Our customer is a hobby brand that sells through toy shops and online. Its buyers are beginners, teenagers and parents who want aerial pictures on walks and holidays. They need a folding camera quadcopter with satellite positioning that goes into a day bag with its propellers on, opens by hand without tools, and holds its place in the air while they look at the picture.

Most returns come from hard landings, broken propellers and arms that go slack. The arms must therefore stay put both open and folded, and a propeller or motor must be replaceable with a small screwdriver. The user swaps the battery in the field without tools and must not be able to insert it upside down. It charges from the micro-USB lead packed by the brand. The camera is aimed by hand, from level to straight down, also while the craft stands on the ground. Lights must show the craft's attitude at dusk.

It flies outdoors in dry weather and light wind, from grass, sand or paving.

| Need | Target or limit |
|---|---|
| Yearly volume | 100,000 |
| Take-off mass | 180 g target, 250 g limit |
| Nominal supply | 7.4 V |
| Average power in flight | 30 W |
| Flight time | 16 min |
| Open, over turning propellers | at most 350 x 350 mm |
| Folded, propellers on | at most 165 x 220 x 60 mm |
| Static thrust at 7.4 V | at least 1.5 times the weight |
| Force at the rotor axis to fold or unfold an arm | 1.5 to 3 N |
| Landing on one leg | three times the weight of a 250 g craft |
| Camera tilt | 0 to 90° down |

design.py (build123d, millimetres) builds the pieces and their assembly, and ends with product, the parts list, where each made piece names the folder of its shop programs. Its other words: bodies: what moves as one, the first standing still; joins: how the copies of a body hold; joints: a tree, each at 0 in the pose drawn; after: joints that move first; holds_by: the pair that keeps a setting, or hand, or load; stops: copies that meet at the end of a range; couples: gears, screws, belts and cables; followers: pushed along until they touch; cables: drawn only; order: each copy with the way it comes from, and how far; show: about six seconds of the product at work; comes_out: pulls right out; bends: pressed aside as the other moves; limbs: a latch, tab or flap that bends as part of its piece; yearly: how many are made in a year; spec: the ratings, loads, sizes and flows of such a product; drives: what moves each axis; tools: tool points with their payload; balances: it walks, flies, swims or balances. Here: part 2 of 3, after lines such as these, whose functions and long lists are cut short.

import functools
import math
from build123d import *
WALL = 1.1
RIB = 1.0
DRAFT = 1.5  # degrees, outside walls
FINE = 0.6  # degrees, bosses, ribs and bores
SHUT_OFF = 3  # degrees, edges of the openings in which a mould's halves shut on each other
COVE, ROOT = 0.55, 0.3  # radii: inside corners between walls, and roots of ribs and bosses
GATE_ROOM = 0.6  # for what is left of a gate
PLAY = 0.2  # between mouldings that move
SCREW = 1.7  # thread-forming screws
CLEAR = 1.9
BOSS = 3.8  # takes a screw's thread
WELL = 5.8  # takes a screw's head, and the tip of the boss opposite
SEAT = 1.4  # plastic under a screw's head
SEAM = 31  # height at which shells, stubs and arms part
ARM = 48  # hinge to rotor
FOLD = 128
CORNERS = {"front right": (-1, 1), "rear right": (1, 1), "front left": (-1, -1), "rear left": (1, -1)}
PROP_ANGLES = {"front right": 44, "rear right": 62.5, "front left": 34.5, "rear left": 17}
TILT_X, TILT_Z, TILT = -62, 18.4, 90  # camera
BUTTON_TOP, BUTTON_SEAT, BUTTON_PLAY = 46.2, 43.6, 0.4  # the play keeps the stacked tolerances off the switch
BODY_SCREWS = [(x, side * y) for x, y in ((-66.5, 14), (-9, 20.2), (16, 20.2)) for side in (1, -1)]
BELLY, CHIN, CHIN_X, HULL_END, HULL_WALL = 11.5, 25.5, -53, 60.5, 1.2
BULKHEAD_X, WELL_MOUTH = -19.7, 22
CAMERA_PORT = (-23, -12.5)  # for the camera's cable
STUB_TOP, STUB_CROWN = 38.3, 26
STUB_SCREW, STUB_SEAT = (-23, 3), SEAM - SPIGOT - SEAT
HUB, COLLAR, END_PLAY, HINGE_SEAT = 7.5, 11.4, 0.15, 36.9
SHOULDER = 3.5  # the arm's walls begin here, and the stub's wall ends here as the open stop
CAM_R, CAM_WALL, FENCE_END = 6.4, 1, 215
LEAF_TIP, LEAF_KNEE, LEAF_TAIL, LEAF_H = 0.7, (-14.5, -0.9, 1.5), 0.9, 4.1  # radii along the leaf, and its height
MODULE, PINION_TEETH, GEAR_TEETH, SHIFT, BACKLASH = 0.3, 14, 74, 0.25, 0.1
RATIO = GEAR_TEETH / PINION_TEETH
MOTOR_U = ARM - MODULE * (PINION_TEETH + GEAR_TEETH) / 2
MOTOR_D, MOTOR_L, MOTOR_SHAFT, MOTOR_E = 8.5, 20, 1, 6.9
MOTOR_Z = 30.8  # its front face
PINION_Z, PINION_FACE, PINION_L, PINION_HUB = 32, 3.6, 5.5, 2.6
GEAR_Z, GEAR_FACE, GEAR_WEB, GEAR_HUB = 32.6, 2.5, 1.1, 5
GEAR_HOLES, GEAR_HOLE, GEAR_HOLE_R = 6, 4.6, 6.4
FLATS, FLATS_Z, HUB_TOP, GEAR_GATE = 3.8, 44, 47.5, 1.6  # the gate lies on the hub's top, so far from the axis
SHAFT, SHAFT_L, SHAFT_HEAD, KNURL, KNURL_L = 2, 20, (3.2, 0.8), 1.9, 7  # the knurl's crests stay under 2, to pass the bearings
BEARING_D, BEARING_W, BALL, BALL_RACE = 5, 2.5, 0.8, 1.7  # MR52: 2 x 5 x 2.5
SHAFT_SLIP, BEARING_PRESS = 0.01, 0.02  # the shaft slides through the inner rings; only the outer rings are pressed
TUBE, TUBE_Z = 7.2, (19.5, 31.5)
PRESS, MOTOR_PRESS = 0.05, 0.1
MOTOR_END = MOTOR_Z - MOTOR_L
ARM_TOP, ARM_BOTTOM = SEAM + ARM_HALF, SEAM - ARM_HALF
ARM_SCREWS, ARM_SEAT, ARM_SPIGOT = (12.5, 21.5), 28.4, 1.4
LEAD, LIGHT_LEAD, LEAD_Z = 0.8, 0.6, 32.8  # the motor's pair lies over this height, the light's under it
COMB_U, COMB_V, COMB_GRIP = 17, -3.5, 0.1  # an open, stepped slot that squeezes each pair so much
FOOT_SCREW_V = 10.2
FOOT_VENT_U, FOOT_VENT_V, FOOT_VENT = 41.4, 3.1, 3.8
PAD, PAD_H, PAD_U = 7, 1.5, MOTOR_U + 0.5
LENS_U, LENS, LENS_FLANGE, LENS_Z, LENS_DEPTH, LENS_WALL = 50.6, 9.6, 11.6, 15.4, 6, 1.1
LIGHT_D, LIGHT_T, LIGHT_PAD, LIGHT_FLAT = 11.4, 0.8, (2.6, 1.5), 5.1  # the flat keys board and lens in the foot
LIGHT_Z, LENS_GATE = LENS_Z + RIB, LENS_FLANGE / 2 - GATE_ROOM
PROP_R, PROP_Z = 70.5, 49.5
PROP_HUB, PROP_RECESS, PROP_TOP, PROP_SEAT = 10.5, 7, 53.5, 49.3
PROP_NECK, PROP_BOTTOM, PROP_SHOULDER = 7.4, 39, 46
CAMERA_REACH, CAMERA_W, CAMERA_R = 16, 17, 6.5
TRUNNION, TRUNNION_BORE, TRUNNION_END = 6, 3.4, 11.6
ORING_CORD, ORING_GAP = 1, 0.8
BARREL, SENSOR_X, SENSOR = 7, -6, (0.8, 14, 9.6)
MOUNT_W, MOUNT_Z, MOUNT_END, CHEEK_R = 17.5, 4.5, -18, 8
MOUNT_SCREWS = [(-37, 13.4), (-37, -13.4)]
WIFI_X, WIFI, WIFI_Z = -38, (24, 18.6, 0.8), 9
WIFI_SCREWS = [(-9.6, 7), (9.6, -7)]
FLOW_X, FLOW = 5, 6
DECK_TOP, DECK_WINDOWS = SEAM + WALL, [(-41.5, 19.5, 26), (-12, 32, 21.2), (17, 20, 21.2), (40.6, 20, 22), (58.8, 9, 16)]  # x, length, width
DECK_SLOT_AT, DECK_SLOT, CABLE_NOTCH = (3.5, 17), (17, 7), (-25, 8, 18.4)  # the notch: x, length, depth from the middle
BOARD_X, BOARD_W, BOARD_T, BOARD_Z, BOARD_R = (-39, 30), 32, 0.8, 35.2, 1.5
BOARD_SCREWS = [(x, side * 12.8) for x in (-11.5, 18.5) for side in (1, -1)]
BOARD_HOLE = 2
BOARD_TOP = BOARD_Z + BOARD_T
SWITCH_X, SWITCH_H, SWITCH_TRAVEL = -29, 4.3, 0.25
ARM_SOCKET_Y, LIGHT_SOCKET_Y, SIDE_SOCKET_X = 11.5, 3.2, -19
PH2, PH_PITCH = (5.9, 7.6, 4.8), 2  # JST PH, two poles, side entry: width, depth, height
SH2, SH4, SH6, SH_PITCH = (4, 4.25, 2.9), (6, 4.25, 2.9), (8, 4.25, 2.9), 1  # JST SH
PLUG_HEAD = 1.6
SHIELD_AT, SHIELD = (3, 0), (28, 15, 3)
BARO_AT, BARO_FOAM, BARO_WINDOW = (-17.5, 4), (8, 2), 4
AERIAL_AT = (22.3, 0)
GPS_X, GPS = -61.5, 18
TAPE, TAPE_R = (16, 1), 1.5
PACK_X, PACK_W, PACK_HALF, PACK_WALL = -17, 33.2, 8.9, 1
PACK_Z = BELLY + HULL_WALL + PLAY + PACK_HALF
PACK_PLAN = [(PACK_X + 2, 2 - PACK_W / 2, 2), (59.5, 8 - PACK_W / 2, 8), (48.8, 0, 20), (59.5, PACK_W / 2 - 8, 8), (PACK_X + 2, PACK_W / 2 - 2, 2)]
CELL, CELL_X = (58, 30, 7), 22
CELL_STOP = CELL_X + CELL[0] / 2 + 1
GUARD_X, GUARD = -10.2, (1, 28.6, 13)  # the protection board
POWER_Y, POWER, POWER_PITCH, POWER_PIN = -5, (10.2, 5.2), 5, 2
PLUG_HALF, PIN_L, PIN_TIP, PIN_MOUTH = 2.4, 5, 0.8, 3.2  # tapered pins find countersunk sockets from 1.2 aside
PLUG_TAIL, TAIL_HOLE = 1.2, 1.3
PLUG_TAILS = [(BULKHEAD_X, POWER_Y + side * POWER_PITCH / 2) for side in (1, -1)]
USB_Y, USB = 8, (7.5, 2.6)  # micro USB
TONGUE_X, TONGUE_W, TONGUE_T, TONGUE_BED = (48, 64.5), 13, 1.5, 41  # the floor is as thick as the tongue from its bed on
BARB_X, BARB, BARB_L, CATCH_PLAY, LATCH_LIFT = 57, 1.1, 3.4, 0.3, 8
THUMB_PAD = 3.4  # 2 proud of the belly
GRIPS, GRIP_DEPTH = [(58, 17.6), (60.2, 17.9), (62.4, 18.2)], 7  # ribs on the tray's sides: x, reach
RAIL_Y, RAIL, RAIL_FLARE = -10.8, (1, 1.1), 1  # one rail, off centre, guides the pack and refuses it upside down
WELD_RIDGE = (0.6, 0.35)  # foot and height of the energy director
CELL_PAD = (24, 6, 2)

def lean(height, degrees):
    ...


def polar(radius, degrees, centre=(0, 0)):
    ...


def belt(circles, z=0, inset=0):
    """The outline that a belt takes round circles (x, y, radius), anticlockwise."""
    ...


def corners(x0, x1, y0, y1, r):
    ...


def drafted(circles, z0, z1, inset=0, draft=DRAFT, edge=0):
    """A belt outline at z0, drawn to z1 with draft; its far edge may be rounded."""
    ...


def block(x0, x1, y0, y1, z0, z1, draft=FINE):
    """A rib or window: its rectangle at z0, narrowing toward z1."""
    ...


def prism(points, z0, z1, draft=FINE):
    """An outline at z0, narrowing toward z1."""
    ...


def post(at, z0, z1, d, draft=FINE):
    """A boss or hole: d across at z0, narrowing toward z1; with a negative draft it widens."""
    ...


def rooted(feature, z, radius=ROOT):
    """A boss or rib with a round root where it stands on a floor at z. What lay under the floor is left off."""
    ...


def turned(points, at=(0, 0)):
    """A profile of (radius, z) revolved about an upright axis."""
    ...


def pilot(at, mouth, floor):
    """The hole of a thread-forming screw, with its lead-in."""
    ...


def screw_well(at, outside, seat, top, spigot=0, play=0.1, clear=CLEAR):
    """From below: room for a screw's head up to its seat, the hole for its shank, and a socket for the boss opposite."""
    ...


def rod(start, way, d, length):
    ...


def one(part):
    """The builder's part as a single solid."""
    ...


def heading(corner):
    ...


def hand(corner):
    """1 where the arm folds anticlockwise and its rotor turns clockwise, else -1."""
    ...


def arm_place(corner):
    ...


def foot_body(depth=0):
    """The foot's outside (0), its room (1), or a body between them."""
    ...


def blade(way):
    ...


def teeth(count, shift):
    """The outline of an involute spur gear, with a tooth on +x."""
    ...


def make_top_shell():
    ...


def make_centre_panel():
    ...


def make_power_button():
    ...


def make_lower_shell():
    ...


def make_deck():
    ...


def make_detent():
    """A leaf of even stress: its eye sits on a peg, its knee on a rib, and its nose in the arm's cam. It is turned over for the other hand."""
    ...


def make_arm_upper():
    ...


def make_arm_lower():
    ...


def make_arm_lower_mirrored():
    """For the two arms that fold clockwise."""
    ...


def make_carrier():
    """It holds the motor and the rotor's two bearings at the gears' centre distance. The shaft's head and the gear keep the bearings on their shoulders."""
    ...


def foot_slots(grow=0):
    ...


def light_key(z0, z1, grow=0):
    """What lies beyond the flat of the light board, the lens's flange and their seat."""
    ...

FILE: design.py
def make_foot():
    wells = [(ARM, side * FOOT_SCREW_V) for side in (1, -1)]
    lens = (LENS_U, 0)
    with BuildPart() as foot:
        add(foot_body())
        inside = [post(at, ARM_BOTTOM, 5, WELL, -FINE) for at in wells] + [post(lens, LIGHT_Z + LIGHT_T, 5, LENS_FLANGE + 2 * RIB, -FINE)]
        inside += foot_slots(RIB)
        inside.append(block(MOTOR_U + 2.4, MOTOR_U + 5, -RIB / 2, RIB / 2, MOTOR_END - PLAY, 2, -FINE))  # keeps the motor up in its carrier
        add(foot_body(1).cut(*inside), mode=Mode.SUBTRACT)
        add([screw_well(at, 5, ARM_BOTTOM - SEAT, ARM_BOTTOM) for at in wells] + foot_slots(), mode=Mode.SUBTRACT)
        seat = post((0, 0), LENS_Z, LIGHT_Z + LIGHT_T + 0.5, LENS_FLANGE + 0.15, -FINE).cut(light_key(LENS_Z, ARM_BOTTOM, PLAY))
        add([post(lens, LENS_Z, 2, LENS + 0.15, -FINE), seat.moved(Location(lens))], mode=Mode.SUBTRACT)
        add(post((PAD_U, 0), PAD_H, 0, PAD + 0.2, -FINE), mode=Mode.SUBTRACT)
        add([post((FOOT_VENT_U, side * FOOT_VENT_V), 2, ARM_BOTTOM, FOOT_VENT, FINE) for side in (1, -1)], mode=Mode.SUBTRACT)  # the motor's air leaves here
    return one(foot)


def drafted_dome(d, z0, z1):
    dome = post((0, 0), z0, z1, d)
    return dome.fillet(d / 2 - 1, dome.edges().group_by(Axis.Z)[0])


def make_lens():
    with BuildPart() as lens:
        add(drafted_dome(LENS, 0, -LENS_DEPTH))
        add(post((0, 0), 0, RIB, LENS_FLANGE, 0).cut(light_key(0, RIB, PLAY / 2)))
        add(block(LENS_GATE, LENS_FLANGE, -5, 5, 0, RIB, 0), mode=Mode.SUBTRACT)  # a flat keeps the gate's stub off the seat
        add(drafted_dome(LENS - 2 * LENS_WALL, RIB, LENS_WALL - LENS_DEPTH), mode=Mode.SUBTRACT)
    return one(lens)


def make_light_board():
    with BuildPart() as board:
        with BuildSketch():
            Circle(LIGHT_D / 2)
        extrude(amount=LIGHT_T)
        add(light_key(0, LIGHT_T), mode=Mode.SUBTRACT)
    return one(board)


# Rotors


def make_pinion():
    with BuildPart() as pinion:
        extrude(teeth(PINION_TEETH, SHIFT), PINION_FACE, dir=(0, 0, 1))
        add(post((0, 0), PINION_FACE, PINION_L, PINION_HUB, 0))
        bore = (MOTOR_SHAFT - PRESS) / 2
        add(turned([(0, 0), (bore + 0.15, 0), (bore, 0.3), (bore, PINION_L), (0, PINION_L)]), mode=Mode.SUBTRACT)
    return one(pinion)


def gear_hub(grow=0):
    """The gear's tall hub with its two flats, or the propeller's socket for it. The flats take the torque, so that the screw has none."""
    hub = post((0, 0), GEAR_Z, HUB_TOP, GEAR_HUB + grow)
    return hub.cut(*[block(-4, 4, *sorted((side * (FLATS + grow) / 2, side * 4)), FLATS_Z + grow, HUB_TOP + 1, -FINE) for side in (1, -1)])


def make_gear():
    grip = TUBE_Z[0] + SHAFT_L
    with BuildPart() as gear:
        extrude(teeth(GEAR_TEETH, -SHIFT).moved(Location((0, 0, GEAR_Z))), GEAR_FACE, dir=(0, 0, 1))
        add(post((0, 0), GEAR_Z + GEAR_WEB, GEAR_Z + GEAR_FACE, MODULE * (GEAR_TEETH - 3) - 2 * RIB, -DRAFT), mode=Mode.SUBTRACT)
        add([gear_hub(), post((0, 0), GEAR_Z, TUBE_Z[1] + 0.1, 3.7)])
        with BuildSketch(Plane.XY.offset(GEAR_Z)):
            with PolarLocations(GEAR_HOLE_R, GEAR_HOLES):
                Circle(GEAR_HOLE / 2)
        extrude(amount=GEAR_WEB, mode=Mode.SUBTRACT)
        bore = (KNURL - 0.08) / 2  # it bottoms on the shaft's tip, which leaves the bearings 0.1 of end play
        add(turned([(0, TUBE_Z[1]), (bore + 0.12, TUBE_Z[1]), (bore, TUBE_Z[1] + 0.6), (bore, grip), (0, grip)]), mode=Mode.SUBTRACT)
        add(pilot((0, 0), HUB_TOP, grip), mode=Mode.SUBTRACT)
    return one(gear)


def shaft_profile(stock=0):
    """From the head, which takes the lift, to the knurled end. z = 0 is under the head."""
    (head, high), r, neck = SHAFT_HEAD, (SHAFT - SHAFT_SLIP) / 2 + stock, SHAFT_L - KNURL_L
    return [(0, -high), (head / 2 - 0.2, -high), (head / 2, 0.2 - high), (head / 2, 0), (r, 0), (r, neck - 0.3), (KNURL / 2, neck), (KNURL / 2, SHAFT_L - 0.4), (KNURL / 2 - 0.2, SHAFT_L), (0, SHAFT_L)]


def make_rotor_shaft():
    with BuildPart() as shaft:
        with BuildSketch(Plane.XZ):
            Polygon(*shaft_profile(), align=None)
        revolve(axis=Axis.Z)
    return one(shaft)


def propeller(way):
    hub, neck = PROP_HUB / 2, PROP_NECK / 2
    with BuildPart() as prop:
        add(turned([(0, PROP_BOTTOM), (neck - 0.1, PROP_BOTTOM), (neck, PROP_SHOULDER - 1.5), (hub - 0.05, PROP_SHOULDER + 1), (hub, PROP_Z), (hub - 0.05, PROP_TOP - 0.5), (hub - 0.5, PROP_TOP), (0, PROP_TOP)]))
        add([blade(way), blade(way).rotate(Axis.Z, 180)])
        add([post((0, 0), PROP_SEAT, PROP_TOP, PROP_RECESS, -FINE), post((0, 0), HUB_TOP, PROP_SEAT, CLEAR, 0)], mode=Mode.SUBTRACT)
        add([gear_hub(0.08), turned([(0, PROP_BOTTOM), (GEAR_HUB / 2 + 0.25, PROP_BOTTOM), (GEAR_HUB / 2 - 0.25, PROP_BOTTOM + 0.5), (0, PROP_BOTTOM + 0.5)])], mode=Mode.SUBTRACT)
        add(drafted([(side * GEAR_GATE, 0, GATE_ROOM) for side in (1, -1)], HUB_TOP, HUB_TOP + GATE_ROOM), mode=Mode.SUBTRACT)  # clears the gear's gate either way round
    return one(prop)


def make_propeller_cw():
    return propeller(-1)


def make_propeller_ccw():
    return propeller(1)


# Camera


def camera_body(inset=0):
    """The lower half of the camera's case, about its tilt axis."""
    r = CAMERA_R - inset
    with BuildPart() as body:
        with BuildSketch(Plane.XZ):
            add(Face(belt([(0, 0, CAMERA_R), (3 - CAMERA_REACH, CAMERA_R - 3.2, 3), (3 - CAMERA_REACH, 3.2 - CAMERA_R, 3)], inset=inset)))
        extrude(amount=CAMERA_W, both=True)
        add(drafted(corners(-CAMERA_REACH, CAMERA_R + 4, -CAMERA_W / 2, CAMERA_W / 2, 2), 0, -CAMERA_R - 1, inset, FINE), mode=Mode.INTERSECT)
    return body.part


def make_camera_half():
    """Two alike make the case: the peg of one enters the socket of the other."""
    with BuildPart() as half:
        add(camera_body())
        add(rod((0, -TRUNNION_END, 0), (0, 1, 0), TRUNNION, 2 * TRUNNION_END))
        # Ribs that take the sensor's board between them, and the two dowel bosses
        ribs = [block(SENSOR_X + x - RIB / 2, SENSOR_X + x + RIB / 2, *sorted((side * 5.4, side * 9)), 0, -CAMERA_R, -FINE) for x in (-0.98, 0.98) for side in (1, -1)]
        bosses = [post((-11.5, side * 6.4), 0, -CAMERA_R, 3.4, -FINE) for side in (1, -1)]
        add(camera_body(WALL).cut(*ribs, *bosses), mode=Mode.SUBTRACT)
        split(bisect_by=Plane.XY, keep=Keep.BOTTOM)
        add([rod((0, -20, 0), (0, 1, 0), TRUNNION_BORE, 40), rod((-20, 0, 0), (1, 0, 0), BARREL + 0.1, 6), post((-11.5, -6.4), 0, -2.6, 1.5, 0)], mode=Mode.SUBTRACT)
        add(turned([(0, 0), (0.72, 0), (0.72, 1.7), (0.5, 2), (0, 2)], (-11.5, 6.4)))
    return one(half)


def camera_gap(inset=0):
    """The room between the cheeks. Its rear wall stops the camera when it looks down."""
    half = CAMERA_W / 2 + ORING_GAP + inset - lean(CHIN + 1 - TILT_Z, FINE)
    return drafted(corners(-90, TILT_X + CAMERA_R + 0.08 + inset, -half, half, COVE + inset), CHIN + 1 + inset, 0, draft=-FINE)


def mount_body(inset=0):
    profile = [(TILT_X, TILT_Z, CHEEK_R), (CHIN_X + 2, MOUNT_Z + 3, 3), (MOUNT_END - 2.4, MOUNT_Z + 2, 2), (MOUNT_END - 1, CHIN + 8, 2), (TILT_X - CHEEK_R + 1.5, CHIN + 8, 2)]
    with BuildPart() as body:
        with BuildSketch(Plane.XZ):
            add(Face(belt(profile, inset=inset)))
        extrude(amount=25, both=True)
        add(block(-90, 0, inset - MOUNT_W, MOUNT_W - inset, CHIN + inset, 0, DRAFT), mode=Mode.INTERSECT)
        radius = COVE if inset else 1.2
        fillet([e for e in body.edges() if abs(e.center().Y) > 15 and e.center().Z < CHIN - 0.1], radius)
        add(camera_gap(inset), mode=Mode.SUBTRACT)
        fillet([e for e in body.edges(Select.NEW) if e.center().Z < CHIN - 0.1], radius)
    return body.part


def mount_step():
    """Where the lower shell's belly lies in the mount."""
    return block(CHIN_X + lean(CHIN - BELLY, DRAFT) - PLAY, 10, -30, 30, BELLY, CHIN + 2, -SHUT_OFF)


def saddles():
    half = (TRUNNION + PLAY) / 2
    with BuildPart() as slot:
        with BuildSketch(Plane.XZ):
            add(Face(belt([(TILT_X, TILT_Z, half), (TILT_X, CHIN + 4, half + lean(CHIN + 4 - TILT_Z, SHUT_OFF))])))
        extrude(amount=TRUNNION_END + 0.5, both=True)
    return slot.part


def aerial_notch():
    return block(MOUNT_END - 5, MOUNT_END + 1, 9.2, 10.8, BELLY, BELLY - 2.2, SHUT_OFF)


def make_camera_mount():
    floor = MOUNT_Z + WALL
    flow = (WIFI_X + FLOW_X, 0)
    with BuildPart() as mount:
        add(mount_body())
        inside = [post(at, BELLY, 0, WELL, -FINE) for at in MOUNT_SCREWS] + [post((WIFI_X + x, y), WIFI_Z, 0, BOSS - 0.4, -FINE) for x, y in WIFI_SCREWS]
        add(mount_body(WALL).cut(*inside), mode=Mode.SUBTRACT)
        add([mount_step(), saddles()], mode=Mode.SUBTRACT)
        add(turned([(0, MOUNT_Z - 0.8), (FLOW / 2 + 1.3, MOUNT_Z - 0.8), (FLOW / 2 + 2.2, MOUNT_Z + 0.1), (0, MOUNT_Z + 0.1)], flow))
        add([screw_well(at, 0, BELLY - SEAT, BELLY) for at in MOUNT_SCREWS], mode=Mode.SUBTRACT)
        add([post((WIFI_X + x, y), WIFI_Z, floor - 0.3, 1.05, 0) for x, y in WIFI_SCREWS], mode=Mode.SUBTRACT)
        add(post(flow, 0, floor, FLOW + 0.3, 0), mode=Mode.SUBTRACT)
        with BuildSketch(Plane.XY.offset(MOUNT_Z)):
            with Locations((-42.5, 0)):
                with GridLocations(4.4, 3.6, 2, 3):
                    SlotOverall(3, 1.3)
            with Locations((-24, 0)):
                with GridLocations(0, 3.6, 1, 3):
                    SlotOverall(3, 1.3)
            with Locations([(x, side * 13) for x in (-48, -43.5, -30.5, -26) for side in (1, -1)]):
                SlotOverall(3, 1.3)
        extrude(amount=WALL, mode=Mode.SUBTRACT)
        add(aerial_notch(), mode=Mode.SUBTRACT)
    return one(mount)


# Battery and main board


def pack_windows():
    return [block(PACK_X - 1, PACK_X + 2, y - w / 2 - 0.1, y + w / 2 + 0.1, -h / 2 - 0.1, h / 2 + 0.1, 0) for y, (w, h) in ((POWER_Y, POWER), (USB_Y, USB))]


def pack_half(way):
    """Half the battery's case, from the weld at z = 0 up or down, with the slot for the board and the stops for the cells."""
    far = way * PACK_HALF
    ribs = [block(x - RIB / 2, x + RIB / 2, *sorted((side * 13, side * 18)), way * 0.5, far, -FINE) for side in (1, -1) for x in (GUARD_X - 0.65, GUARD_X + GUARD[0] + 0.65, CELL_STOP)]
    with BuildPart() as half:
        add(drafted(PACK_PLAN, 0, far, draft=1, edge=1.8))
        add(drafted(PACK_PLAN, 0, far - way * PACK_WALL, PACK_WALL, 1, 0.6).cut(*ribs), mode=Mode.SUBTRACT)
        add(pack_windows(), mode=Mode.SUBTRACT)
    return half.part


def make_battery_lid():
    with BuildPart() as lid:
        add(pack_half(1))
        add(block(HULL_END - RIB, HULL_END, -2, 2, TONGUE_T - PACK_HALF + lean(HULL_END - TONGUE_X[0], LATCH_LIFT) + 0.1, PACK_HALF - PACK_WALL / 2, -FINE))  # stops the latch before it overbends
    return one(lid)


def rail_groove(grow=0):
    """The groove for the lower shell's rail, flared at the pack's nose."""
    half = RAIL[0] / 2 + PLAY + grow
    side = [(PACK_X - 1, half + RAIL_FLARE), (PACK_X + 1, half + RAIL_FLARE), (PACK_X + 4, half), (HULL_END + grow, half)]
    groove = prism([(x, RAIL_Y + y) for x, y in side] + [(x, RAIL_Y - y) for x, y in reversed(side)], -PACK_HALF, RAIL[1] + grow - PACK_HALF)
    return groove.fillet(ROOT + grow / 2, groove.edges().group_by(Axis.Z)[-1])


def thumb_pad(inset=0):
    """The pad at the latch's tip, or its hollow."""
    return block(HULL_END + 0.5 + inset, TONGUE_X[1] - inset, inset + 0.5 - TONGUE_W / 2, TONGUE_W / 2 - 0.5 - inset, (TONGUE_T if inset else 0) - PACK_HALF, inset - THUMB_PAD - PACK_HALF)


def weld_ridge():
    foot, high = WELD_RIDGE
    slope = math.degrees(math.atan2(foot / 2 - 0.05, high))
    return drafted(PACK_PLAN, 0, high, (PACK_WALL - foot) / 2, slope).cut(drafted(PACK_PLAN, 0, high, (PACK_WALL + foot) / 2, -slope), *pack_windows())


def make_battery_tray():
    (root, tip), half, floor = TONGUE_X, TONGUE_W / 2, -PACK_HALF
    within = drafted(PACK_PLAN, 0, floor + PACK_WALL / 2, PACK_WALL / 2, 1, 1.2)
    with BuildPart() as tray:
        add([pack_half(-1), weld_ridge()])
        add([drafted([(x, side * 14, RIB / 2), (x, side * (y - RIB / 2), RIB / 2)], 0, -GRIP_DEPTH, draft=FINE).cut(within) for x, y in GRIPS for side in (1, -1)])
        # The floor is raised over the groove, and thickened and ribbed round the latch's root
        bed = block(TONGUE_BED, CELL_STOP + 1, -20, 20, floor + TONGUE_T + 1, floor, 0).cut(drafted(PACK_PLAN, 0, floor + TONGUE_T, PACK_WALL - 0.02, 1, 0.6))
        for lift in (rooted(rail_groove(0.8), floor + PACK_WALL), bed):
            add(lift.intersect(within).solids())
        add([block(CELL_STOP - RIB / 2, CELL_STOP + RIB / 2, *sorted((side * (half + RIB + PLAY), side * 14)), floor + 5, floor + 0.5, -FINE) for side in (1, -1)])
        add(rail_groove(), mode=Mode.SUBTRACT)
        # Three tabs locate the lid
        for top, reach in ((1.5, 0), (0, 0.6)):
            tabs = [block(56, 59, *sorted((side * 14.45, side * (15.45 + reach))), top, floor + 0.8, -FINE) for side in (1, -1)] + [block(66.6, 67.6 + reach, -2, 2, top, floor + 0.8, -FINE)]
            add([tab.intersect(within).solids()[0] for tab in tabs] if reach else tabs)
        # The latch: a tongue with a barb and a hollow thumb pad
        add(block(root, tip, -half, half, floor, floor + TONGUE_T, 0))
        add(block(root, tip + RIB, -half - RIB, half + RIB, floor - 1, floor + TONGUE_T + 0.5, 0).cut(block(root - 1, tip, -half, half, floor - 2, 0, 0)), mode=Mode.SUBTRACT)
        with BuildSketch(Plane.XZ):
            Polygon((BARB_X - BARB_L, floor), (BARB_X - 0.6, floor - BARB), (BARB_X, floor - BARB), (BARB_X, floor), align=None)
        extrude(amount=half - 0.5, both=True)
        add(thumb_pad())
        fillet(tray.edges().group_by(Axis.Z)[0], 0.6)
        add(thumb_pad(PACK_WALL), mode=Mode.SUBTRACT)
    return one(tray)


def make_main_board():
    with BuildPart() as board:
        with BuildSketch():
            with Locations((sum(BOARD_X) / 2, 0)):
                RectangleRounded(BOARD_X[1] - BOARD_X[0], BOARD_W, BOARD_R)
            with Locations(BOARD_SCREWS):
                Circle(BOARD_HOLE / 2, mode=Mode.SUBTRACT)
            with Locations(PLUG_TAILS):
                Circle(TAIL_HOLE / 2, mode=Mode.SUBTRACT)
        extrude(amount=BOARD_T)
    return one(board)


def make_foam_tape():
    with BuildPart() as tape:
        with BuildSketch():
            RectangleRounded(TAPE[0], TAPE[0], TAPE_R)
        extrude(amount=TAPE[1])
    return one(tape)


def make_cell_pad():
    """It keeps the pouches off the protection board, between the two rows of tabs."""
    with BuildPart() as pad:
        with BuildSketch():
            RectangleRounded(*CELL_PAD[:2], TAPE_R)
        extrude(amount=CELL_PAD[2])
    return one(pad)


def make_barometer_foam():
    """A frame of open-cell foam round the barometer. Its adhesive lies clear of the sensor, which breathes through the frame's walls."""
    with BuildPart() as foam:
        with BuildSketch():
            RectangleRounded(BARO_FOAM[0], BARO_FOAM[0], TAPE_R)
            Circle(BARO_WINDOW / 2, mode=Mode.SUBTRACT)
        extrude(amount=BARO_FOAM[1])
    return one(foam)


def make_barometer_cap():
    """It roofs the frame, 1 above the sensor's port, against light and the propellers' gusts."""
    with BuildPart() as cap:
        with BuildSketch():
            RectangleRounded(BARO_FOAM[0], BARO_FOAM[0], TAPE_R)
        extrude(amount=BARO_FOAM[1])
    return one(cap)


# Bought parts


def make_screw(d, length):
    """Pan head thread-forming screw with a cross recess."""
    head, high = 0.95 * d, 0.83 * d
    with BuildPart() as screw:
        add(turned([(0, -length), (0.09 * d, -length), (d / 2, 0.8 * d - length), (d / 2, 0), (head, 0), (head, 0.55 * high), (0.88 * head, 0.85 * high), (0.66 * head, high), (0, high)]))
        add([block(-0.52 * d, 0.52 * d, -0.12 * d, 0.12 * d, high, 0.5 * high, 8).rotate(Axis.Z, a) for a in (0, 90)], mode=Mode.SUBTRACT)
    return one(screw)


def make_motor_can():
    with BuildPart() as can:
        Cylinder(MOTOR_D / 2, MOTOR_L, align=(Align.CENTER, Align.CENTER, Align.MAX))
        fillet(can.edges().group_by(Axis.Z)[-1], 0.4)
        add(post((0, 0), 0, 0.5, 3, 0))
        add([post((0, 0), -MOTOR_L, 0.4 - MOTOR_L, MOTOR_D - 1, 0), post((0, 0), 0.5, 2 - MOTOR_L, MOTOR_SHAFT + 0.06, 0)], mode=Mode.SUBTRACT)
    return one(can)


def make_motor_shaft():
    with BuildPart() as shaft:
        add(post((0, 0), MOTOR_E, 3 - MOTOR_L, MOTOR_SHAFT, 0))
        chamfer(shaft.edges().group_by(Axis.Z)[-1], 0.1)
    return one(shaft)


def make_bearing_outer():
    with BuildPart() as ring:
        add(turned([(2.05, 0), (BEARING_D / 2 - 0.1, 0), (BEARING_D / 2, 0.1), (BEARING_D / 2, BEARING_W - 0.1), (BEARING_D / 2 - 0.1, BEARING_W), (2.05, BEARING_W), (2.05, BEARING_W - 0.15), (1.5, BEARING_W - 0.15), (1.5, 0.15), (2.05, 0.15)]))
        with Locations((0, 0, BEARING_W / 2)):
            Torus(BALL_RACE, BALL / 2 + 0.04, mode=Mode.SUBTRACT)
    return one(ring)


def make_bearing_inner():
    with BuildPart() as ring:
        add(turned([(SHAFT / 2, 0), (1.45, 0), (1.45, BEARING_W), (SHAFT / 2, BEARING_W)]))
        with Locations((0, 0, BEARING_W / 2)):
            Torus(BALL_RACE, BALL / 2)
    return one(ring)


def make_pad():
    with BuildPart() as pad:
        add(turned([(0, 0), (PAD / 2, 0), (PAD / 2 - 0.2, -1), (PAD / 2 - 0.7, -PAD_H), (0, -PAD_H)]))
    return one(pad)


def make_o_ring(bore, cord):
    with BuildPart() as ring:
        Torus((bore + cord) / 2, cord / 2)
    return one(ring)


def make_switch_body():
    with BuildPart() as body:
        add(block(-3, 3, -3, 3, 0, 3.5, 0))
        add([block(x - 0.35, x + 0.35, -4.5, 4.5, 0, 0.3, 0) for x in (-2.25, 2.25)])
        add(post((0, 0), 3.5, 2.7 - SWITCH_TRAVEL, 3.7, 0), mode=Mode.SUBTRACT)
    return one(body)


def make_switch_plunger():
    with BuildPart() as plunger:
        add(post((0, 0), 2.7, SWITCH_H, 3.5, 0))
        chamfer(plunger.edges().group_by(Axis.Z)[-1], 0.15)
    return one(plunger)


def make_socket(width, depth, high):
    """A keyed side-entry socket. Its mouth lies at x = 0 and faces +x."""
    with BuildPart() as socket:
        add(block(-depth, 0, -width / 2, width / 2, 0, high, 0))
        add([block(-0.7 * depth, 0, 0.6 - width / 2, width / 2 - 0.6, 0.45, high - 0.45, 0), block(-0.5 * depth, 0, -1, 1, high - 1, high, 0)], mode=Mode.SUBTRACT)
    return one(socket)


def make_plug(width, depth, high):
    with BuildPart() as plug:
        add([block(-0.7 * depth, 0, 0.58 - width / 2, width / 2 - 0.58, 0.45, high - 0.45, 0), block(0, PLUG_HEAD, 0.1 - width / 2, width / 2 - 0.1, 0.2, high - 0.2, 0)])
        add(block(-0.45 * depth, 0, -0.9, 0.9, high - 1, high - 0.2, 0))  # key
    return one(plug)


def make_shield():
    length, width, high = SHIELD
    outline = corners(-length / 2, length / 2, -width / 2, width / 2, 0.5)
    with BuildPart() as can:
        add(drafted(outline, 0, high, draft=0, edge=0.3))
        add(drafted(outline, 0, high - 0.15, 0.15, 0), mode=Mode.SUBTRACT)
    return one(can)


def make_gps_module():
    with BuildPart() as gps:
        add(block(1 - GPS / 2, GPS / 2 - 1, 1 - GPS / 2, GPS / 2 - 1, 0, 1.8, 0))  # receiver and compass under foil
        add(block(-GPS / 2, GPS / 2, -GPS / 2, GPS / 2, 1.8, 2.6, 0))
        add(drafted(corners(-7.5, 7.5, -7.5, 7.5, 1.5), 2.6, 6.6, draft=0))  # ceramic patch
        add(post((1, 0), 6.6, 7, 2, 0))
    return one(gps)


def make_wifi_board():
    length, width, thick = WIFI
    with BuildPart() as board:
        add(block(-length / 2, length / 2, -width / 2, width / 2, 0, thick, 0))
        add(block(-6, 5, -5, 6, thick, thick + 1.6, 0))  # shield over radio and encoder
        add([block(-11.5, -8, -5.5, 1.5, thick, thick + 1.5, 0), block(1, 6.5, -9, -6, thick, thick + 1.5, 0), post((9.5, 3), thick, thick + 1.3, 2, 0)])  # two sockets and the aerial's
        add([block(FLOW_X - 4, FLOW_X + 4, -4, 4, -2, 0, 0), post((FLOW_X, 0), -2, MOUNT_Z - WIFI_Z - 0.4, FLOW, 0)])  # flow camera
        add([post(at, 0, thick, 1.6, 0) for at in WIFI_SCREWS], mode=Mode.SUBTRACT)
    return one(board)


def make_camera_module():
    thick, width, high = SENSOR
    front = 0.3 - CAMERA_REACH
    with BuildPart() as module:
        add(block(SENSOR_X - thick / 2, SENSOR_X + thick / 2, -width / 2, width / 2, -high / 2, high / 2, 0))
        add(block(SENSOR_X - 4.5, SENSOR_X, -4.2, 4.2, -4.2, 4.2, 0))
        add(rod((front, 0, 0), (1, 0, 0), BARREL, SENSOR_X - front))
        add(Solid.make_cone(2.8, 1.4, 0.8, Plane((front, 0, 0), z_dir=(1, 0, 0))), mode=Mode.SUBTRACT)
    return one(module)


def make_cell():
    length, width, thick = CELL
    with BuildPart() as cell:
        Box(length, width, thick)
        fillet(cell.edges().filter_by(Axis.X), 1.6)
        add([block(GUARD_X + GUARD[0] - CELL_X, -length / 2, y - 2.5, y + 2.5, -0.15, 0.15, 0) for y in (-7, 7)])  # tabs
    return one(cell)


def make_protection_board():
    thick, width, high = GUARD
    front = PACK_X + 0.2 - GUARD_X
    with BuildPart() as board:
        add(block(0, thick, -width / 2, width / 2, -high / 2, high / 2, 0))
        add([block(front, 0, y - w / 2, y + w / 2, -h / 2, h / 2, 0) for y, (w, h) in ((POWER_Y, POWER), (USB_Y, USB))])
        add([block(-1.2, 0, y - 2.5, y + 2.5, 3.2, 6, 0) for y in (-7, 0, 7)])  # switches and charger
        for y in (POWER_Y + POWER_PITCH / 2, POWER_Y - POWER_PITCH / 2):
            add([rod((front, y, 0), (1, 0, 0), POWER_PIN + 0.06, PIN_L + 0.5), Solid.make_cone(PIN_MOUTH / 2, POWER_PIN / 2, 1, Plane((front, y, 0), z_dir=(1, 0, 0)))], mode=Mode.SUBTRACT)
        add(block(front, front + 4, USB_Y - 3.45, USB_Y + 3.45, -0.95, 0.95, 0), mode=Mode.SUBTRACT)
    return one(board)


def make_battery_plug():
    """It hangs from the main board by two solder tails; the bulkhead takes the battery's push and pull."""
    (width, high), top = POWER, BOARD_Z - PACK_Z
    pin = turned([(0, 0), (POWER_PIN / 2, 0), (POWER_PIN / 2, PIN_L - 1.2), (PIN_TIP / 2, PIN_L), (0, PIN_L)])
    with BuildPart() as plug:
        Box(2 * PLUG_HALF, width, high)
        add([block(-0.8, 0.8, *sorted((side * 4.1, side * width)), -high, high, 0) for side in (1, -1)], mode=Mode.SUBTRACT)  # grooves for the bulkhead
        add(block(-1.5, 1.5, -4, 4, 0, top, 0))
        for y in (POWER_PITCH / 2, -POWER_PITCH / 2):
            add([Location((PLUG_HALF, y, 0), (0, 90, 0)) * pin, post((0, y), top, top + BOARD_T + 0.8, PLUG_TAIL, 0)])
    return one(plug)


# Places

FLIP = Rot(180, 0, 0)
CAMERA = Pos(TILT_X, 0, TILT_Z)
PACK = Pos(0, 0, PACK_Z)
CELL_Z = [PACK_WALL - PACK_HALF + TAPE[1] + CELL[2] * (k + 0.5) for k in range(2)]
ARM_SOCKETS, LIGHT_SOCKETS = ({c: Location((BOARD_X[sx > 0] - sx * back, sy * y, BOARD_TOP), (0, 0, 90 - 90 * sx)) for c, (sx, sy) in CORNERS.items()} for y, back in ((ARM_SOCKET_Y, 0), (LIGHT_SOCKET_Y, 0.6)))
GPS_SOCKET, CAMERA_SOCKET = (Location((SIDE_SOCKET_X, side * (BOARD_W / 2 - 0.6), BOARD_TOP), (0, 0, side * 90)) for side in (1, -1))


def on_arms(*places):
    return [arm_place(c) * place for c in CORNERS for place in places]


def stub_point(corner, u, v, z):
    return tuple((arm_place(corner) * Pos(u, hand(corner) * v, z)).position)


def rotor_place(corner):
    return arm_place(corner) * Location((ARM, 0, 0), (0, 0, PROP_ANGLES[corner] - heading(corner)))


def pinion_place(corner):
    """Turned so that its teeth lie in the gear's gaps."""
    gear = PROP_ANGLES[corner] - heading(corner) - 180
    return arm_place(corner) * Location((MOTOR_U, 0, 0), (0, 0, 180 / PINION_TEETH - gear * RATIO))

def detent_place(corner):
    return arm_place(corner) * Location((0, 0, ARM_BOTTOM - PLAY + LEAF_H / 2), (0 if hand(corner) > 0 else 180, 0, 0))


# Cables


def cable(d, finish, way):
    """A cable along straight runs between the corners (body, point), bent at each corner as widely as there is room."""
    points = [Vector(p) for _, p in way]
    runs = [b - a for a, b in zip(points, points[1:])]
    needs = [0, *(math.tan(math.radians(a.get_angle(b)) / 2) for a, b in zip(runs, runs[1:])), 0]
    room = [run.length / (p + q) if p + q else math.inf for run, p, q in zip(runs, needs, needs[1:])]
    through = [(way[0][0], points[0], runs[0])]
    for k in range(1, len(runs)):
        reach = needs[k] * min(room[k - 1], room[k], 8 * d)
        through += [(way[k][0], points[k] - runs[k - 1].normalized() * reach, runs[k - 1]), (way[k][0], points[k] + runs[k].normalized() * reach, runs[k])]
    through.append((way[-1][0], points[-1], runs[-1]))
    kept = [t for t, after in zip(through, through[1:]) if (after[1] - t[1]).length > 0.3] + through[-1:]
    return {"d": d, "finish": finish, "through": [[body, [round(v, 2) for v in p], [round(v, 3) for v in t.normalized()]] for body, p, t in kept]}


def alongside(points, offset):
    """Points that run so far to the left of the given ones, seen from above."""
    runs = [Vector(b.X - a.X, b.Y - a.Y).normalized() for a, b in zip(points, points[1:])]
    mitres = [(a + b) / (1 + a.dot(b)) for a, b in zip(runs[:1] + runs, runs + runs[-1:])]
    return [p + Vector(-m.Y, m.X) * offset for p, m in zip(points, mitres)]


def arm_leads(corner):
    """Two leads from the motor and two from the light, each pair with its own plug: up the leg, through the comb and between hub and fence into the stub.
    Folding winds 10 mm on the hub; a loop in the stub gives them. On every arm the plus lead ends on pole 1, at the socket's own -y."""
    sx, sy = CORNERS[corner]
    colours = ("white", "black") if hand(corner) > 0 else ("red", "blue")  # the gears reverse: a clockwise rotor takes an anticlockwise motor (white, black)
    rear, riser, light, hub = MOTOR_END, MOTOR_U - MOTOR_D / 2 - 0.55, LIGHT_Z + LIGHT_T, (HUB / 2 + CAM_R - CAM_WALL) / 2
    wrap = (270 - FENCE_END) / 2
    on_arm = [(u, v, LEAD_Z) for u, v in ((ARM_SCREWS[1] + 3, COMB_V), (ARM_SCREWS[0] - 2, COMB_V), (SHOULDER, -hub), polar(hub / math.cos(math.radians(wrap)), FENCE_END + wrap))]
    in_stub = [(*polar(3.8, FENCE_END - 90, polar(hub, FENCE_END)), LEAD_Z), (-14, -3.4, LEAD_Z), (-19, -2, LEAD_Z), (-28.5, -2, LEAD_Z + 1), (-28.5, 6.8, LEAD_Z + 1.7), (-35.5, 6.8, LEAD_Z + 1.7)]
    middle = [Vector(stub_point(corner, *p)) for p in on_arm + in_stub] + [Vector(sx * 47, sy * 16.5, LEAD_Z + 2.2)]
    leads = []
    for k, finish in enumerate((*colours, "yellow", "black")):
        pole, layer = k % 2 - 0.5, LEAD / 2 if k < 2 else -LIGHT_LEAD / 2
        side = 2 * pole * hand(corner)
        if k < 2:
            d, socket, pitch, high = LEAD, ARM_SOCKETS[corner], PH_PITCH, PH2[2]
            start = [(MOTOR_U + 0.3, side * 1.7, rear + 0.4), (MOTOR_U + 0.3, side * 1.7, rear - 2.7), (riser, side * 0.45, rear - 2.7), (riser, side * 0.45, LEAD_Z + layer)]
        else:
            d, socket, pitch, high = LIGHT_LEAD, LIGHT_SOCKETS[corner], SH_PITCH, SH2[2]
            pad, v = LENS_U + LIGHT_PAD[0], side * LIGHT_PAD[1]
            start = [(pad, v, light), (pad, v, light + 2.2), (ARM + 2, side * 4.8, light + 2.2), (MOTOR_U + 3, side * 4.8, light + 0.8), (MOTOR_U - 2, side * 4.8, light), (MOTOR_U - 4.3, side * 2.3, light + 1), (riser + 0.2, side * 1.35, light + 4), (riser + 0.2, side * 1.35, LEAD_Z + layer)]
        lane = [tuple(p + Vector(0, 0, layer)) for p in alongside(middle, -pole * d)]
        pin = (socket * Pos(PLUG_HEAD, pole * pitch, high / 2)).position
        moving = [stub_point(corner, *p) for p in start] + lane[: len(on_arm)]
        way = [(f"{corner} arm", p) for p in moving] + [("frame", p) for p in (*lane[len(on_arm) :], (lane[-1][0] + sx * (k // 2) * 2, pin.Y, pin.Z), pin)]
        leads.append(cable(d, f"{finish} plastic", way))
    return leads


def body_cables():
    frame = lambda *points: [("frame", p) for p in points]
    plug = lambda socket, out: tuple((socket * Pos(out, 0, SH4[2] / 2)).position)
    wifi, gps, notch = WIFI_Z + WIFI[2] + 0.7, DECK_TOP + TAPE[1] + 2.2, (CABLE_NOTCH[0], -CABLE_NOTCH[2] - 2.2)
    video = [("camera", (TILT_X + SENSOR_X + SENSOR[0] / 2, 0, TILT_Z)), ("camera", (TILT_X, 0, TILT_Z))] + frame((TILT_X, -14.9, TILT_Z), (CHIN_X - 2, -14.6, wifi - 0.8), (WIFI_X - 9.8, -13, wifi), (WIFI_X - 9.8, -5.5, wifi))
    # A loop of 50 in the front bay lets the camera unit be plugged beside the belly
    loop = [(*CAMERA_PORT, 20), (CHIN_X + 5, -9, 20), (CHIN_X + 5, -9, 27), (*notch, 27), (*notch, DECK_TOP + 1)]
    link = frame((WIFI_X + 6.5, -8.6, wifi), (WIFI_X + 9.5, CAMERA_PORT[1] + 1, wifi - 0.8), (*CAMERA_PORT, wifi - 0.8), *loop, plug(CAMERA_SOCKET, PLUG_HEAD + 3.5), plug(CAMERA_SOCKET, PLUG_HEAD))
    over_stub = [(GPS_X + GPS / 2 + 3.5, 0, gps), (GPS_X + GPS / 2 + 2, 8, STUB_TOP + 3), (BOARD_X[0], 17, STUB_TOP + 2), (SIDE_SOCKET_X - 9, 20, STUB_TOP + 1)]
    return [
        cable(1, "black plastic", video),
        cable(1, "white plastic", link),
        cable(0.8, "white plastic", frame((GPS_X + GPS / 2, 0, gps), *over_stub, plug(GPS_SOCKET, PLUG_HEAD + 3.5), plug(GPS_SOCKET, PLUG_HEAD))),
        cable(0.8, "white plastic", frame((*AERIAL_AT, BOARD_TOP), (*AERIAL_AT, BOARD_TOP + 3.5), (AERIAL_AT[0] + 28, 0, BOARD_TOP + 3.5))),
        cable(1.1, "grey plastic", frame((WIFI_X + 10.5, 3, wifi), (WIFI_X + 14.5, 10, wifi), (MOUNT_END + 6, 10, wifi), (MOUNT_END + 20, 14.5, wifi))),
    ]


if __name__ == "__main__":
    screw_6, screw_5, screw_4 = make_screw(SCREW, 6), make_screw(SCREW, 5), make_screw(1.4, 4)
    detent, arm_upper, arm_lower, carrier, foot, lens, light_board, pad = make_detent(), make_arm_upper(), make_arm_lower(), make_carrier(), make_foot(), make_lens(), make_light_board(), make_pad()
    motor_can, motor_shaft, pinion, gear, rotor_shaft, outer, inner = make_motor_can(), make_motor_shaft(), make_pinion(), make_gear(), make_rotor_shaft(), make_bearing_outer(), make_bearing_inner()
    propeller_cw, propeller_ccw, camera_half, o_ring, cell, tape = make_propeller_cw(), make_propeller_ccw(), make_camera_half(), make_o_ring(TRUNNION, ORING_CORD), make_cell(), make_foam_tape()
    arm_lower_mirrored, arm_socket, arm_plug, light_socket, light_plug = make_arm_lower_mirrored(), make_socket(*PH2), make_plug(*PH2), make_socket(*SH2), make_plug(*SH2)
    bearings = on_arms(Pos(ARM, 0, TUBE_Z[0]), Pos(ARM, 0, TUBE_Z[1] - BEARING_W))
    assembly = Compound(children=[
        Location() * make_lower_shell(),  # Lower shell-1
        Location() * make_deck(),  # Deck-1
        Location() * make_top_shell(),  # Top shell-1
        Location() * make_centre_panel(),  # Centre panel-1
        Location() * make_power_button(),  # Power button-1
        *[detent_place(c) * detent for c in CORNERS],  # Detent
        *[arm_place(c) * arm_lower for c in CORNERS if hand(c) > 0],  # Arm lower
        *[arm_place(c) * arm_lower_mirrored for c in CORNERS if hand(c) < 0],  # Arm lower mirrored
        *[place * arm_upper for place in on_arms(Location())],  # Arm upper
        *[place * carrier for place in on_arms(Location())],  # Carrier
        *[place * foot for place in on_arms(Location())],  # Foot
        *[place * lens for place in on_arms(Pos(LENS_U, 0, LENS_Z))],  # Lens
        *[place * light_board for place in on_arms(Pos(LENS_U, 0, LIGHT_Z + LIGHT_T) * FLIP)],  # Light board
        *[place * pad for place in on_arms(Pos(PAD_U, 0, PAD_H))],  # Rubber pad
        *[place * motor_can for place in on_arms(Pos(MOTOR_U, 0, MOTOR_Z))],  # Motor can
        *[pinion_place(c) * Pos(0, 0, MOTOR_Z) * motor_shaft for c in CORNERS],  # Motor shaft
        *[pinion_place(c) * Pos(0, 0, PINION_Z) * pinion for c in CORNERS],  # Pinion
        *[place * outer for place in bearings],  # Bearing outer ring
        *[place * inner for place in bearings],  # Bearing inner ring
        *[rotor_place(c) * Pos(0, 0, TUBE_Z[0]) * rotor_shaft for c in CORNERS],  # Rotor shaft
        *[rotor_place(c) * gear for c in CORNERS],  # Gear
        *[rotor_place(c) * propeller_cw for c in CORNERS if hand(c) > 0],  # Propeller CW
        *[rotor_place(c) * propeller_ccw for c in CORNERS if hand(c) < 0],  # Propeller CCW
        *[rotor_place(c) * Pos(0, 0, PROP_SEAT) * screw_6 for c in CORNERS],  # Propeller screw
        *[place * screw_6 for place in on_arms(Pos(0, 0, HINGE_SEAT))],  # Hinge screw
        *[Pos(stub_point(c, *STUB_SCREW, STUB_SEAT)) * FLIP * screw_6 for c in CORNERS],  # Stub screw
        *[place * FLIP * screw_5 for place in on_arms(*(Pos(u, 0, ARM_SEAT) for u in ARM_SCREWS))],  # Arm screw
        *[place * FLIP * screw_6 for place in on_arms(*(Pos(ARM, side * FOOT_SCREW_V, ARM_BOTTOM - SEAT) for side in (1, -1)))],  # Foot screw
        *[Pos(*at, SEAM - SEAT) * FLIP * screw_6 for at in BODY_SCREWS],  # Body screw
        Pos(0, 0, BOARD_Z) * make_main_board(),  # Main board-1
        *[Pos(*at, BOARD_TOP) * screw_5 for at in BOARD_SCREWS],  # Board screw
        Pos(SWITCH_X, 0, BOARD_TOP) * make_switch_body(),  # Switch body-1
        Pos(SWITCH_X, 0, BOARD_TOP) * make_switch_plunger(),  # Switch plunger-1
        Pos(*SHIELD_AT, BOARD_TOP) * make_shield(),  # Shield can-1
        Pos(*BARO_AT, BOARD_TOP) * make_barometer_foam(),  # Barometer foam-1
        Pos(*BARO_AT, BOARD_TOP + BARO_FOAM[1]) * make_barometer_cap(),  # Barometer cap-1
        *[place * arm_socket for place in ARM_SOCKETS.values()],  # Arm socket
        *[place * arm_plug for place in ARM_SOCKETS.values()],  # Arm plug
        *[place * light_socket for place in LIGHT_SOCKETS.values()],  # Light socket
        *[place * light_plug for place in LIGHT_SOCKETS.values()],  # Light plug
        GPS_SOCKET * make_socket(*SH6),  # GPS socket-1
        GPS_SOCKET * make_plug(*SH6),  # GPS plug-1
        CAMERA_SOCKET * make_socket(*SH4),  # Camera socket-1
        CAMERA_SOCKET * make_plug(*SH4),  # Camera plug-1
        Pos(GPS_X, 0, DECK_TOP) * tape,  # Foam tape-1
        Pos(GPS_X, 0, DECK_TOP + TAPE[1]) * make_gps_module(),  # GPS module-1
        Location() * make_camera_mount(),  # Camera mount-1
        *[Pos(*at, BELLY - SEAT) * FLIP * screw_6 for at in MOUNT_SCREWS],  # Mount screw
        Pos(WIFI_X, 0, WIFI_Z) * make_wifi_board(),  # WiFi board-1
        *[Pos(WIFI_X + x, y, WIFI_Z + WIFI[2]) * screw_4 for x, y in WIFI_SCREWS],  # WiFi screw
        *[CAMERA * turn * camera_half for turn in (Location(), FLIP)],  # Camera half
        CAMERA * make_camera_module(),  # Camera module-1
        *[CAMERA * Location((0, side * (CAMERA_W + ORING_GAP) / 2, 0), (90, 0, 0)) * o_ring for side in (1, -1)],  # Friction ring
        Pos(BULKHEAD_X, POWER_Y, PACK_Z) * make_battery_plug(),  # Battery plug-1
        PACK * make_battery_tray(),  # Battery tray-1
        PACK * make_battery_lid(),  # Battery lid-1
        *[PACK * Pos(CELL_X + x, 0, PACK_WALL - PACK_HALF) * tape for x in (-18, 8)],  # Foam tape
        *[PACK * Pos(CELL_X, 0, z) * cell for z in CELL_Z],  # Cell
        PACK * Plane.YZ.location * Pos(0, sum(CELL_Z) / 2, GUARD_X + GUARD[0]) * make_cell_pad(),  # Cell pad-1
        PACK * Pos(GUARD_X, 0, 0) * make_protection_board(),  # Protection board-1
    ])


# The product


def made(folder, material, finish, **more):
    return {"folder": folder, "material": material, "finish": finish, **more}


def bought(name, material, finish, grams):
    return {"bought": name, "material": material, "finish": finish, "grams": grams}


def copies(name, count, first=1):
    return [f"{name}-{k}" for k in range(first, first + count)]


def pair(name, k):
    return copies(name, 2, 2 * k - 1)


def put(names, way=None, travel=30):
    step = {"put": [names] if isinstance(names, str) else names}
    return {**step, "from": way, "travel": travel} if way else step


UP, DOWN = [0, 0, 1], [0, 0, -1]
NUMBERED = list(enumerate(CORNERS, 1))
PROPELLERS = {c: f"Propeller {'CW' if hand(c) > 0 else 'CCW'}-{1 + (CORNERS[c][1] < 0)}" for c in CORNERS}
ARM_LOWERS = {k: f"Arm lower{'' if hand(c) > 0 else ' mirrored'}-{1 + (CORNERS[c][1] < 0)}" for k, c in NUMBERED}
SOCKETS = [*copies("Arm socket", 4), *copies("Light socket", 4), "GPS socket-1", "Camera socket-1"]
MOTOR = "coreless motor 8.5 x 20, knurled shaft 1, 7.4 V, 2 A, 50000 rpm"  # at no load; 1.2 ohm
BEARING = "ball bearing MR52ZZ 2 x 5 x 2.5"
SWITCH = "surface-mount push switch 6 x 6, 4.3 high, 3.5 N"
BLACK, SATIN = "#131418 plastic", "#1e1f24 plastic"
PARKED = {c: (50 - PROP_ANGLES[c] + 90) % 180 - 90 for c in CORNERS}  # all propellers parallel, so that they pass each other as the arms fold


def arm_steps(k):
    motor = {"group": f"motor {k}", "steps": [put([f"Motor can-{k}", f"Motor shaft-{k}"]), put(f"Pinion-{k}", UP, 10)]}
    drive = {"group": f"drive {k}", "steps": [
        put(f"Carrier-{k}"), put([f"Bearing outer ring-{2 * k}", f"Bearing inner ring-{2 * k}"], UP, 8), put([f"Bearing outer ring-{2 * k - 1}", f"Bearing inner ring-{2 * k - 1}"], DOWN, 8),
        put(f"Rotor shaft-{k}", DOWN), put(f"Gear-{k}", UP, 12), put(f"@motor {k}", DOWN)]}
    foot = {"group": f"foot {k}", "steps": [put(f"Foot-{k}"), put(f"Lens-{k}", UP), put(f"Light board-{k}", UP), put(f"Rubber pad-{k}", DOWN, 5)]}
    # The light's plug passes up the lower arm's open floor before the drive fills it, and all four leads are laid in the comb before the arm is closed
    return [motor, drive, foot, {"group": f"arm {k}", "steps": [
        put(f"@foot {k}"), put(ARM_LOWERS[k], UP), put(f"@drive {k}", UP), put(pair("Foot screw", k), DOWN), put(f"Arm upper-{k}", UP), put(pair("Arm screw", k), DOWN, 12)]}]


product = {
    "name": "Folding GPS camera quadcopter",
    "yearly": 100000,
    "balances": True,
    "pieces": {
        "Lower shell": made("lower_shell", "ABS", SATIN),
        "Deck": made("deck", "ABS", SATIN),
        "Top shell": made("top_shell", "ABS", BLACK),
        "Centre panel": made("centre_panel", "ABS", BLACK),
        "Power button": made("power_button", "ABS", SATIN),
        "Detent": made("detent", "acetal (POM)", SATIN, flexible=True),
        "Arm lower": made("arm_lower", "ABS", SATIN),
        "Arm lower mirrored": made("arm_lower_mirrored", "ABS", SATIN),
        "Arm upper": made("arm_upper", "ABS", SATIN),
        "Carrier": made("carrier", "PA6-GF30", "black plastic"),
        "Foot": made("foot", "ABS", SATIN),
        "Lens": made("lens", "PC", "white plastic"),
        "Light board": made("light_board", "FR4", "green"),
        "Pinion": made("pinion", "PA6", "white plastic"),
        "Gear": made("gear", "acetal (POM)", "dark grey plastic"),
        "Rotor shaft": made("rotor_shaft", "stainless steel 420", "steel"),
        "Propeller CW": made("propeller_cw", "PP", "#2a2b31 plastic"),
        "Propeller CCW": made("propeller_ccw", "PP", "#2a2b31 plastic"),
        "Main board": made("main_board", "FR4", "blue"),
        "Barometer foam": made("barometer_foam", "foam", "black foam"),
        "Barometer cap": made("barometer_cap", "foam", "black foam"),
        "Foam tape": made("foam_tape", "foam", "grey foam"),
        "Cell pad": made("cell_pad", "foam", "black foam"),
        "Camera mount": made("camera_mount", "ABS", SATIN),
        "Camera half": made("camera_half", "ABS", "#c9ccd0 paint"),
        "Battery tray": made("battery_tray", "ABS V0", SATIN),
        "Battery lid": made("battery_lid", "ABS V0", SATIN),
        "Motor can": bought(MOTOR, "steel, nickel plated", "nickel", 5.5),
        "Motor shaft": bought(MOTOR, "stainless steel", "steel", 0.2),
        "Bearing outer ring": bought(BEARING, "bearing steel", "steel", 0.13),
        "Bearing inner ring": bought(BEARING, "bearing steel", "steel", 0.06),
        "Rubber pad": {"bought": f"FOOT {PAD}x{PAD_H}"},
        "Friction ring": {"bought": f"ORING {TRUNNION}x{ORING_CORD}"},
        **{f"{name} screw": {"bought": f"TAPPING {SCREW}x6"} for name in ("Propeller", "Hinge", "Stub", "Foot", "Body", "Mount")},
        **{f"{name} screw": {"bought": f"TAPPING {SCREW}x5"} for name in ("Arm", "Board")},
        "WiFi screw": {"bought": "TAPPING 1.4x4"},
        "Switch body": bought(SWITCH, "PA6", "black plastic", 0.25),
        "Switch plunger": bought(SWITCH, "acetal", "grey plastic", 0.03),
        "Shield can": bought("board shield 28 x 15 x 3", "tinned steel", "tin", 0.8),
        "Arm socket": bought("socket JST S2B-PH, 2 poles, 2 A", "PA66, tinned brass", "white plastic", 0.15),
        "Arm plug": bought("plug JST PHR-2, 2 poles, 2 A", "PA66, tinned bronze", "white plastic", 0.1),
        "Light socket": bought("socket JST SM02B-SRSS, 2 poles, 1 A", "PA66, tinned brass", "white plastic", 0.05),
        "Light plug": bought("plug JST SHR-02V, 2 poles, 1 A", "PBT, tinned bronze", "white plastic", 0.03),
        "GPS socket": bought("socket JST SM06B-SRSS, 6 poles, 1 A", "PA66, tinned brass", "white plastic", 0.1),
        "GPS plug": bought("plug JST SHR-06V, 6 poles, 1 A", "PBT, tinned bronze", "white plastic", 0.08),
        "Camera socket": bought("socket JST SM04B-SRSS, 4 poles, 1 A", "PA66, tinned brass", "white plastic", 0.08),
        "Camera plug": bought("plug JST SHR-04V, 4 poles, 1 A", "PBT, tinned bronze", "white plastic", 0.06),
        "GPS module": bought("GPS and compass module 18 x 18 with ceramic patch, 3.3 V 0.15 W", "circuit board, ceramic", "#b9a48a plastic", 5),
        "WiFi board": bought("5 GHz WiFi video board with flow camera, 7.4 V 1.5 W", "circuit board", "green", 3),
        "Camera module": bought("camera module 1080p with M7 lens, 3.3 V 0.3 W", "circuit board, glass", "black plastic", 1.2),
        "Cell": bought("lithium polymer pouch cell 703058, 3.7 V, 1300 mAh, 10 C", "foil pouch, lithium polymer", "silver foil", 23),
        "Protection board": bought("2S protection and USB charging board with over-current cut-off, thermistor and countersunk power socket, 7.4 V 12 A", "circuit board", "green", 2.5),
        "Battery plug": bought("right-angle battery plug for a circuit board, 2 tapered pins at 5 mm, 15 A", "PA66, gilt brass", "yellow plastic", 0.9),
    },
    "bodies": {
        "frame": ["Lower shell-1"],
        **{f"{c} arm": [ARM_LOWERS[k], *(f"{n}-{k}" for n in ("Arm upper", "Carrier", "Foot", "Lens", "Light board", "Rubber pad", "Motor can"))] + pair("Bearing outer ring", k) + pair("Arm screw", k) + pair("Foot screw", k) for k, c in NUMBERED},
        **{f"{c} rotor": [PROPELLERS[c], f"Gear-{k}", f"Rotor shaft-{k}", f"Propeller screw-{k}", *pair("Bearing inner ring", k)] for k, c in NUMBERED},
        **{f"{c} motor": [f"Motor shaft-{k}", f"Pinion-{k}"] for k, c in NUMBERED},
        "camera": [*copies("Camera half", 2), "Camera module-1", *copies("Friction ring", 2)],
        "battery": ["Battery tray-1", "Battery lid-1", *copies("Cell", 2), *copies("Foam tape", 2, 2), "Cell pad-1", "Protection board-1"],
        "button": ["Power button-1"],
        "switch": ["Switch plunger-1"],
    },
    "joins": [
        *([f"{a}-{k}", f"{b}-{k}", how] for k, _ in NUMBERED for a, b, how in (("Motor can", "Carrier", "press"), ("Pinion", "Motor shaft", "press"), ("Gear", "Rotor shaft", "press"), ("Rubber pad", "Foot", "glue"), ("Arm plug", "Arm socket", "press"), ("Light plug", "Light socket", "press"))),
        *([ring, f"Carrier-{k}", "press"] for k, _ in NUMBERED for ring in pair("Bearing outer ring", k)),
        *([detent, "Lower shell-1", "press"] for detent in copies("Detent", 4)),
        *([part, "Main board-1", "solder"] for part in (*SOCKETS, "Battery plug-1", "Switch body-1", "Shield can-1")),
        ["GPS plug-1", "GPS socket-1", "press"], ["Camera plug-1", "Camera socket-1", "press"],  # all plugs hold by their friction locks, and pull out by hand
        ["Barometer foam-1", "Main board-1", "glue"], ["Barometer cap-1", "Barometer foam-1", "glue"], ["Foam tape-1", "Deck-1", "glue"], ["GPS module-1", "Foam tape-1", "glue"],
        ["Centre panel-1", "Top shell-1", "glue"], ["Camera half-1", "Camera half-2", "glue"],
        ["Battery lid-1", "Battery tray-1", "weld"],  # ultrasonic, on the tray's ridge
        ["Cell-1", "Cell-2", "glue"], ["Cell pad-1", "Protection board-1", "glue"],  # by adhesive film, like the foam pads and rubber feet
        *([tape, other, "glue"] for tape in copies("Foam tape", 2, 2) for other in ("Battery tray-1", "Cell-1")),
        *([cell, "Protection board-1", "solder"] for cell in copies("Cell", 2)),
    ],
    "joints": [
        # The detent holds 0.09 N m open and 0.12 folded, 2 N at the pod, and snaps home; rotor torque and a sideways 1 g ask 0.02.
        *({"name": f"{c} fold", "type": "hinge", "on": "frame", "moves": f"{c} arm", "at": stub_point(c, 0, 0, SEAM), "axis": [0, 0, hand(c)], "range": [0, FOLD], "holds_by": [f"Detent-{k}", ARM_LOWERS[k]],
           "after": {f"{other} rotor": PARKED[other] for other in CORNERS if other != c}} for k, c in NUMBERED),
        *({"name": f"{c} rotor", "type": "hinge", "on": f"{c} arm", "moves": f"{c} rotor", "at": stub_point(c, ARM, 0, GEAR_Z), "axis": UP} for c in CORNERS),
        *({"name": f"{c} motor", "type": "hinge", "on": f"{c} arm", "moves": f"{c} motor", "at": stub_point(c, MOTOR_U, 0, MOTOR_Z), "axis": UP} for c in CORNERS),
        # The camera is tilted by hand, and both friction rings hold it
        {"name": "camera tilt", "type": "hinge", "on": "frame", "moves": "camera", "at": [TILT_X, 0, TILT_Z], "axis": [0, -1, 0], "range": [0, TILT], "holds_by": ["Friction ring-1", "Camera mount-1"]},
        {"name": "battery", "type": "slide", "on": "frame", "moves": "battery", "at": [0, 0, PACK_Z], "axis": [1, 0, 0], "range": [0, HULL_END - PACK_X + 10], "comes_out": True, "after": {"latch": LATCH_LIFT}},
        # The button lies on the switch, whose own spring brings both back.
        {"name": "button", "type": "slide", "on": "frame", "moves": "button", "at": [SWITCH_X, 0, BUTTON_TOP], "axis": DOWN, "range": [-BUTTON_PLAY, SWITCH_TRAVEL], "holds_by": "hand"},
        {"name": "switch", "type": "slide", "on": "frame", "moves": "switch", "at": [SWITCH_X, 0, BOARD_TOP], "axis": DOWN, "range": [0, SWITCH_TRAVEL], "holds_by": ["Switch plunger-1", "Switch body-1"]},
    ],
    "followers": [{"joint": "switch", "between": ["Switch plunger-1", "Power button-1"], "toward": -1}],
    "limbs": [{"name": "latch", "of": "Battery tray-1", "box": [[TONGUE_X[0], -TONGUE_W / 2 - 0.4, -PACK_HALF - THUMB_PAD - 0.5], [TONGUE_X[1] + 0.4, TONGUE_W / 2 + 0.4, TONGUE_T - PACK_HALF + 0.3]],
               "at": [TONGUE_X[0], 0, PACK_Z + TONGUE_T / 2 - PACK_HALF], "axis": [0, -1, 0], "range": [0, LATCH_LIFT]}],
    "stops": [
        *({"joint": f"{c} fold", "at": at, "between": [f"Arm upper-{k}", "Deck-1"]} for k, c in NUMBERED for at in (0, FOLD)),
        {"joint": "camera tilt", "at": 0, "between": ["Camera half-2", "Lower shell-1"]},
        {"joint": "camera tilt", "at": TILT, "between": ["Camera half-1", "Camera mount-1"]},
        {"joint": "battery", "at": 0, "between": ["Battery tray-1", "Lower shell-1"]},
        {"joint": "button", "at": -BUTTON_PLAY, "between": ["Power button-1", "Centre panel-1"]},
        {"joint": "switch", "at": SWITCH_TRAVEL, "between": ["Switch plunger-1", "Switch body-1"]},
    ],
    "bends": [[f"Detent-{k}", ARM_LOWERS[k]] for k, _ in NUMBERED],
    "couples": [{"follows": f"{c} motor", "drive": f"{c} rotor", "ratio": -RATIO, "between": [f"Pinion-{k}", f"Gear-{k}"]} for k, c in NUMBERED],
    # A rotor hovers at 5900 rpm (52 g, 4.8 mN m) and reaches 7500 (85 g, 7.9 mN m). Through 74 : 14 at 90% the motor gives 6 mN m at 1 A for good, and 12 at 2 A.
    "drives": [{"joint": f"{c} rotor", "by": [f"Motor can-{k}", f"Motor shaft-{k}"], "rated": 0.006, "peak": 0.012, "speed": 45000, "brake": False} for k, c in NUMBERED],
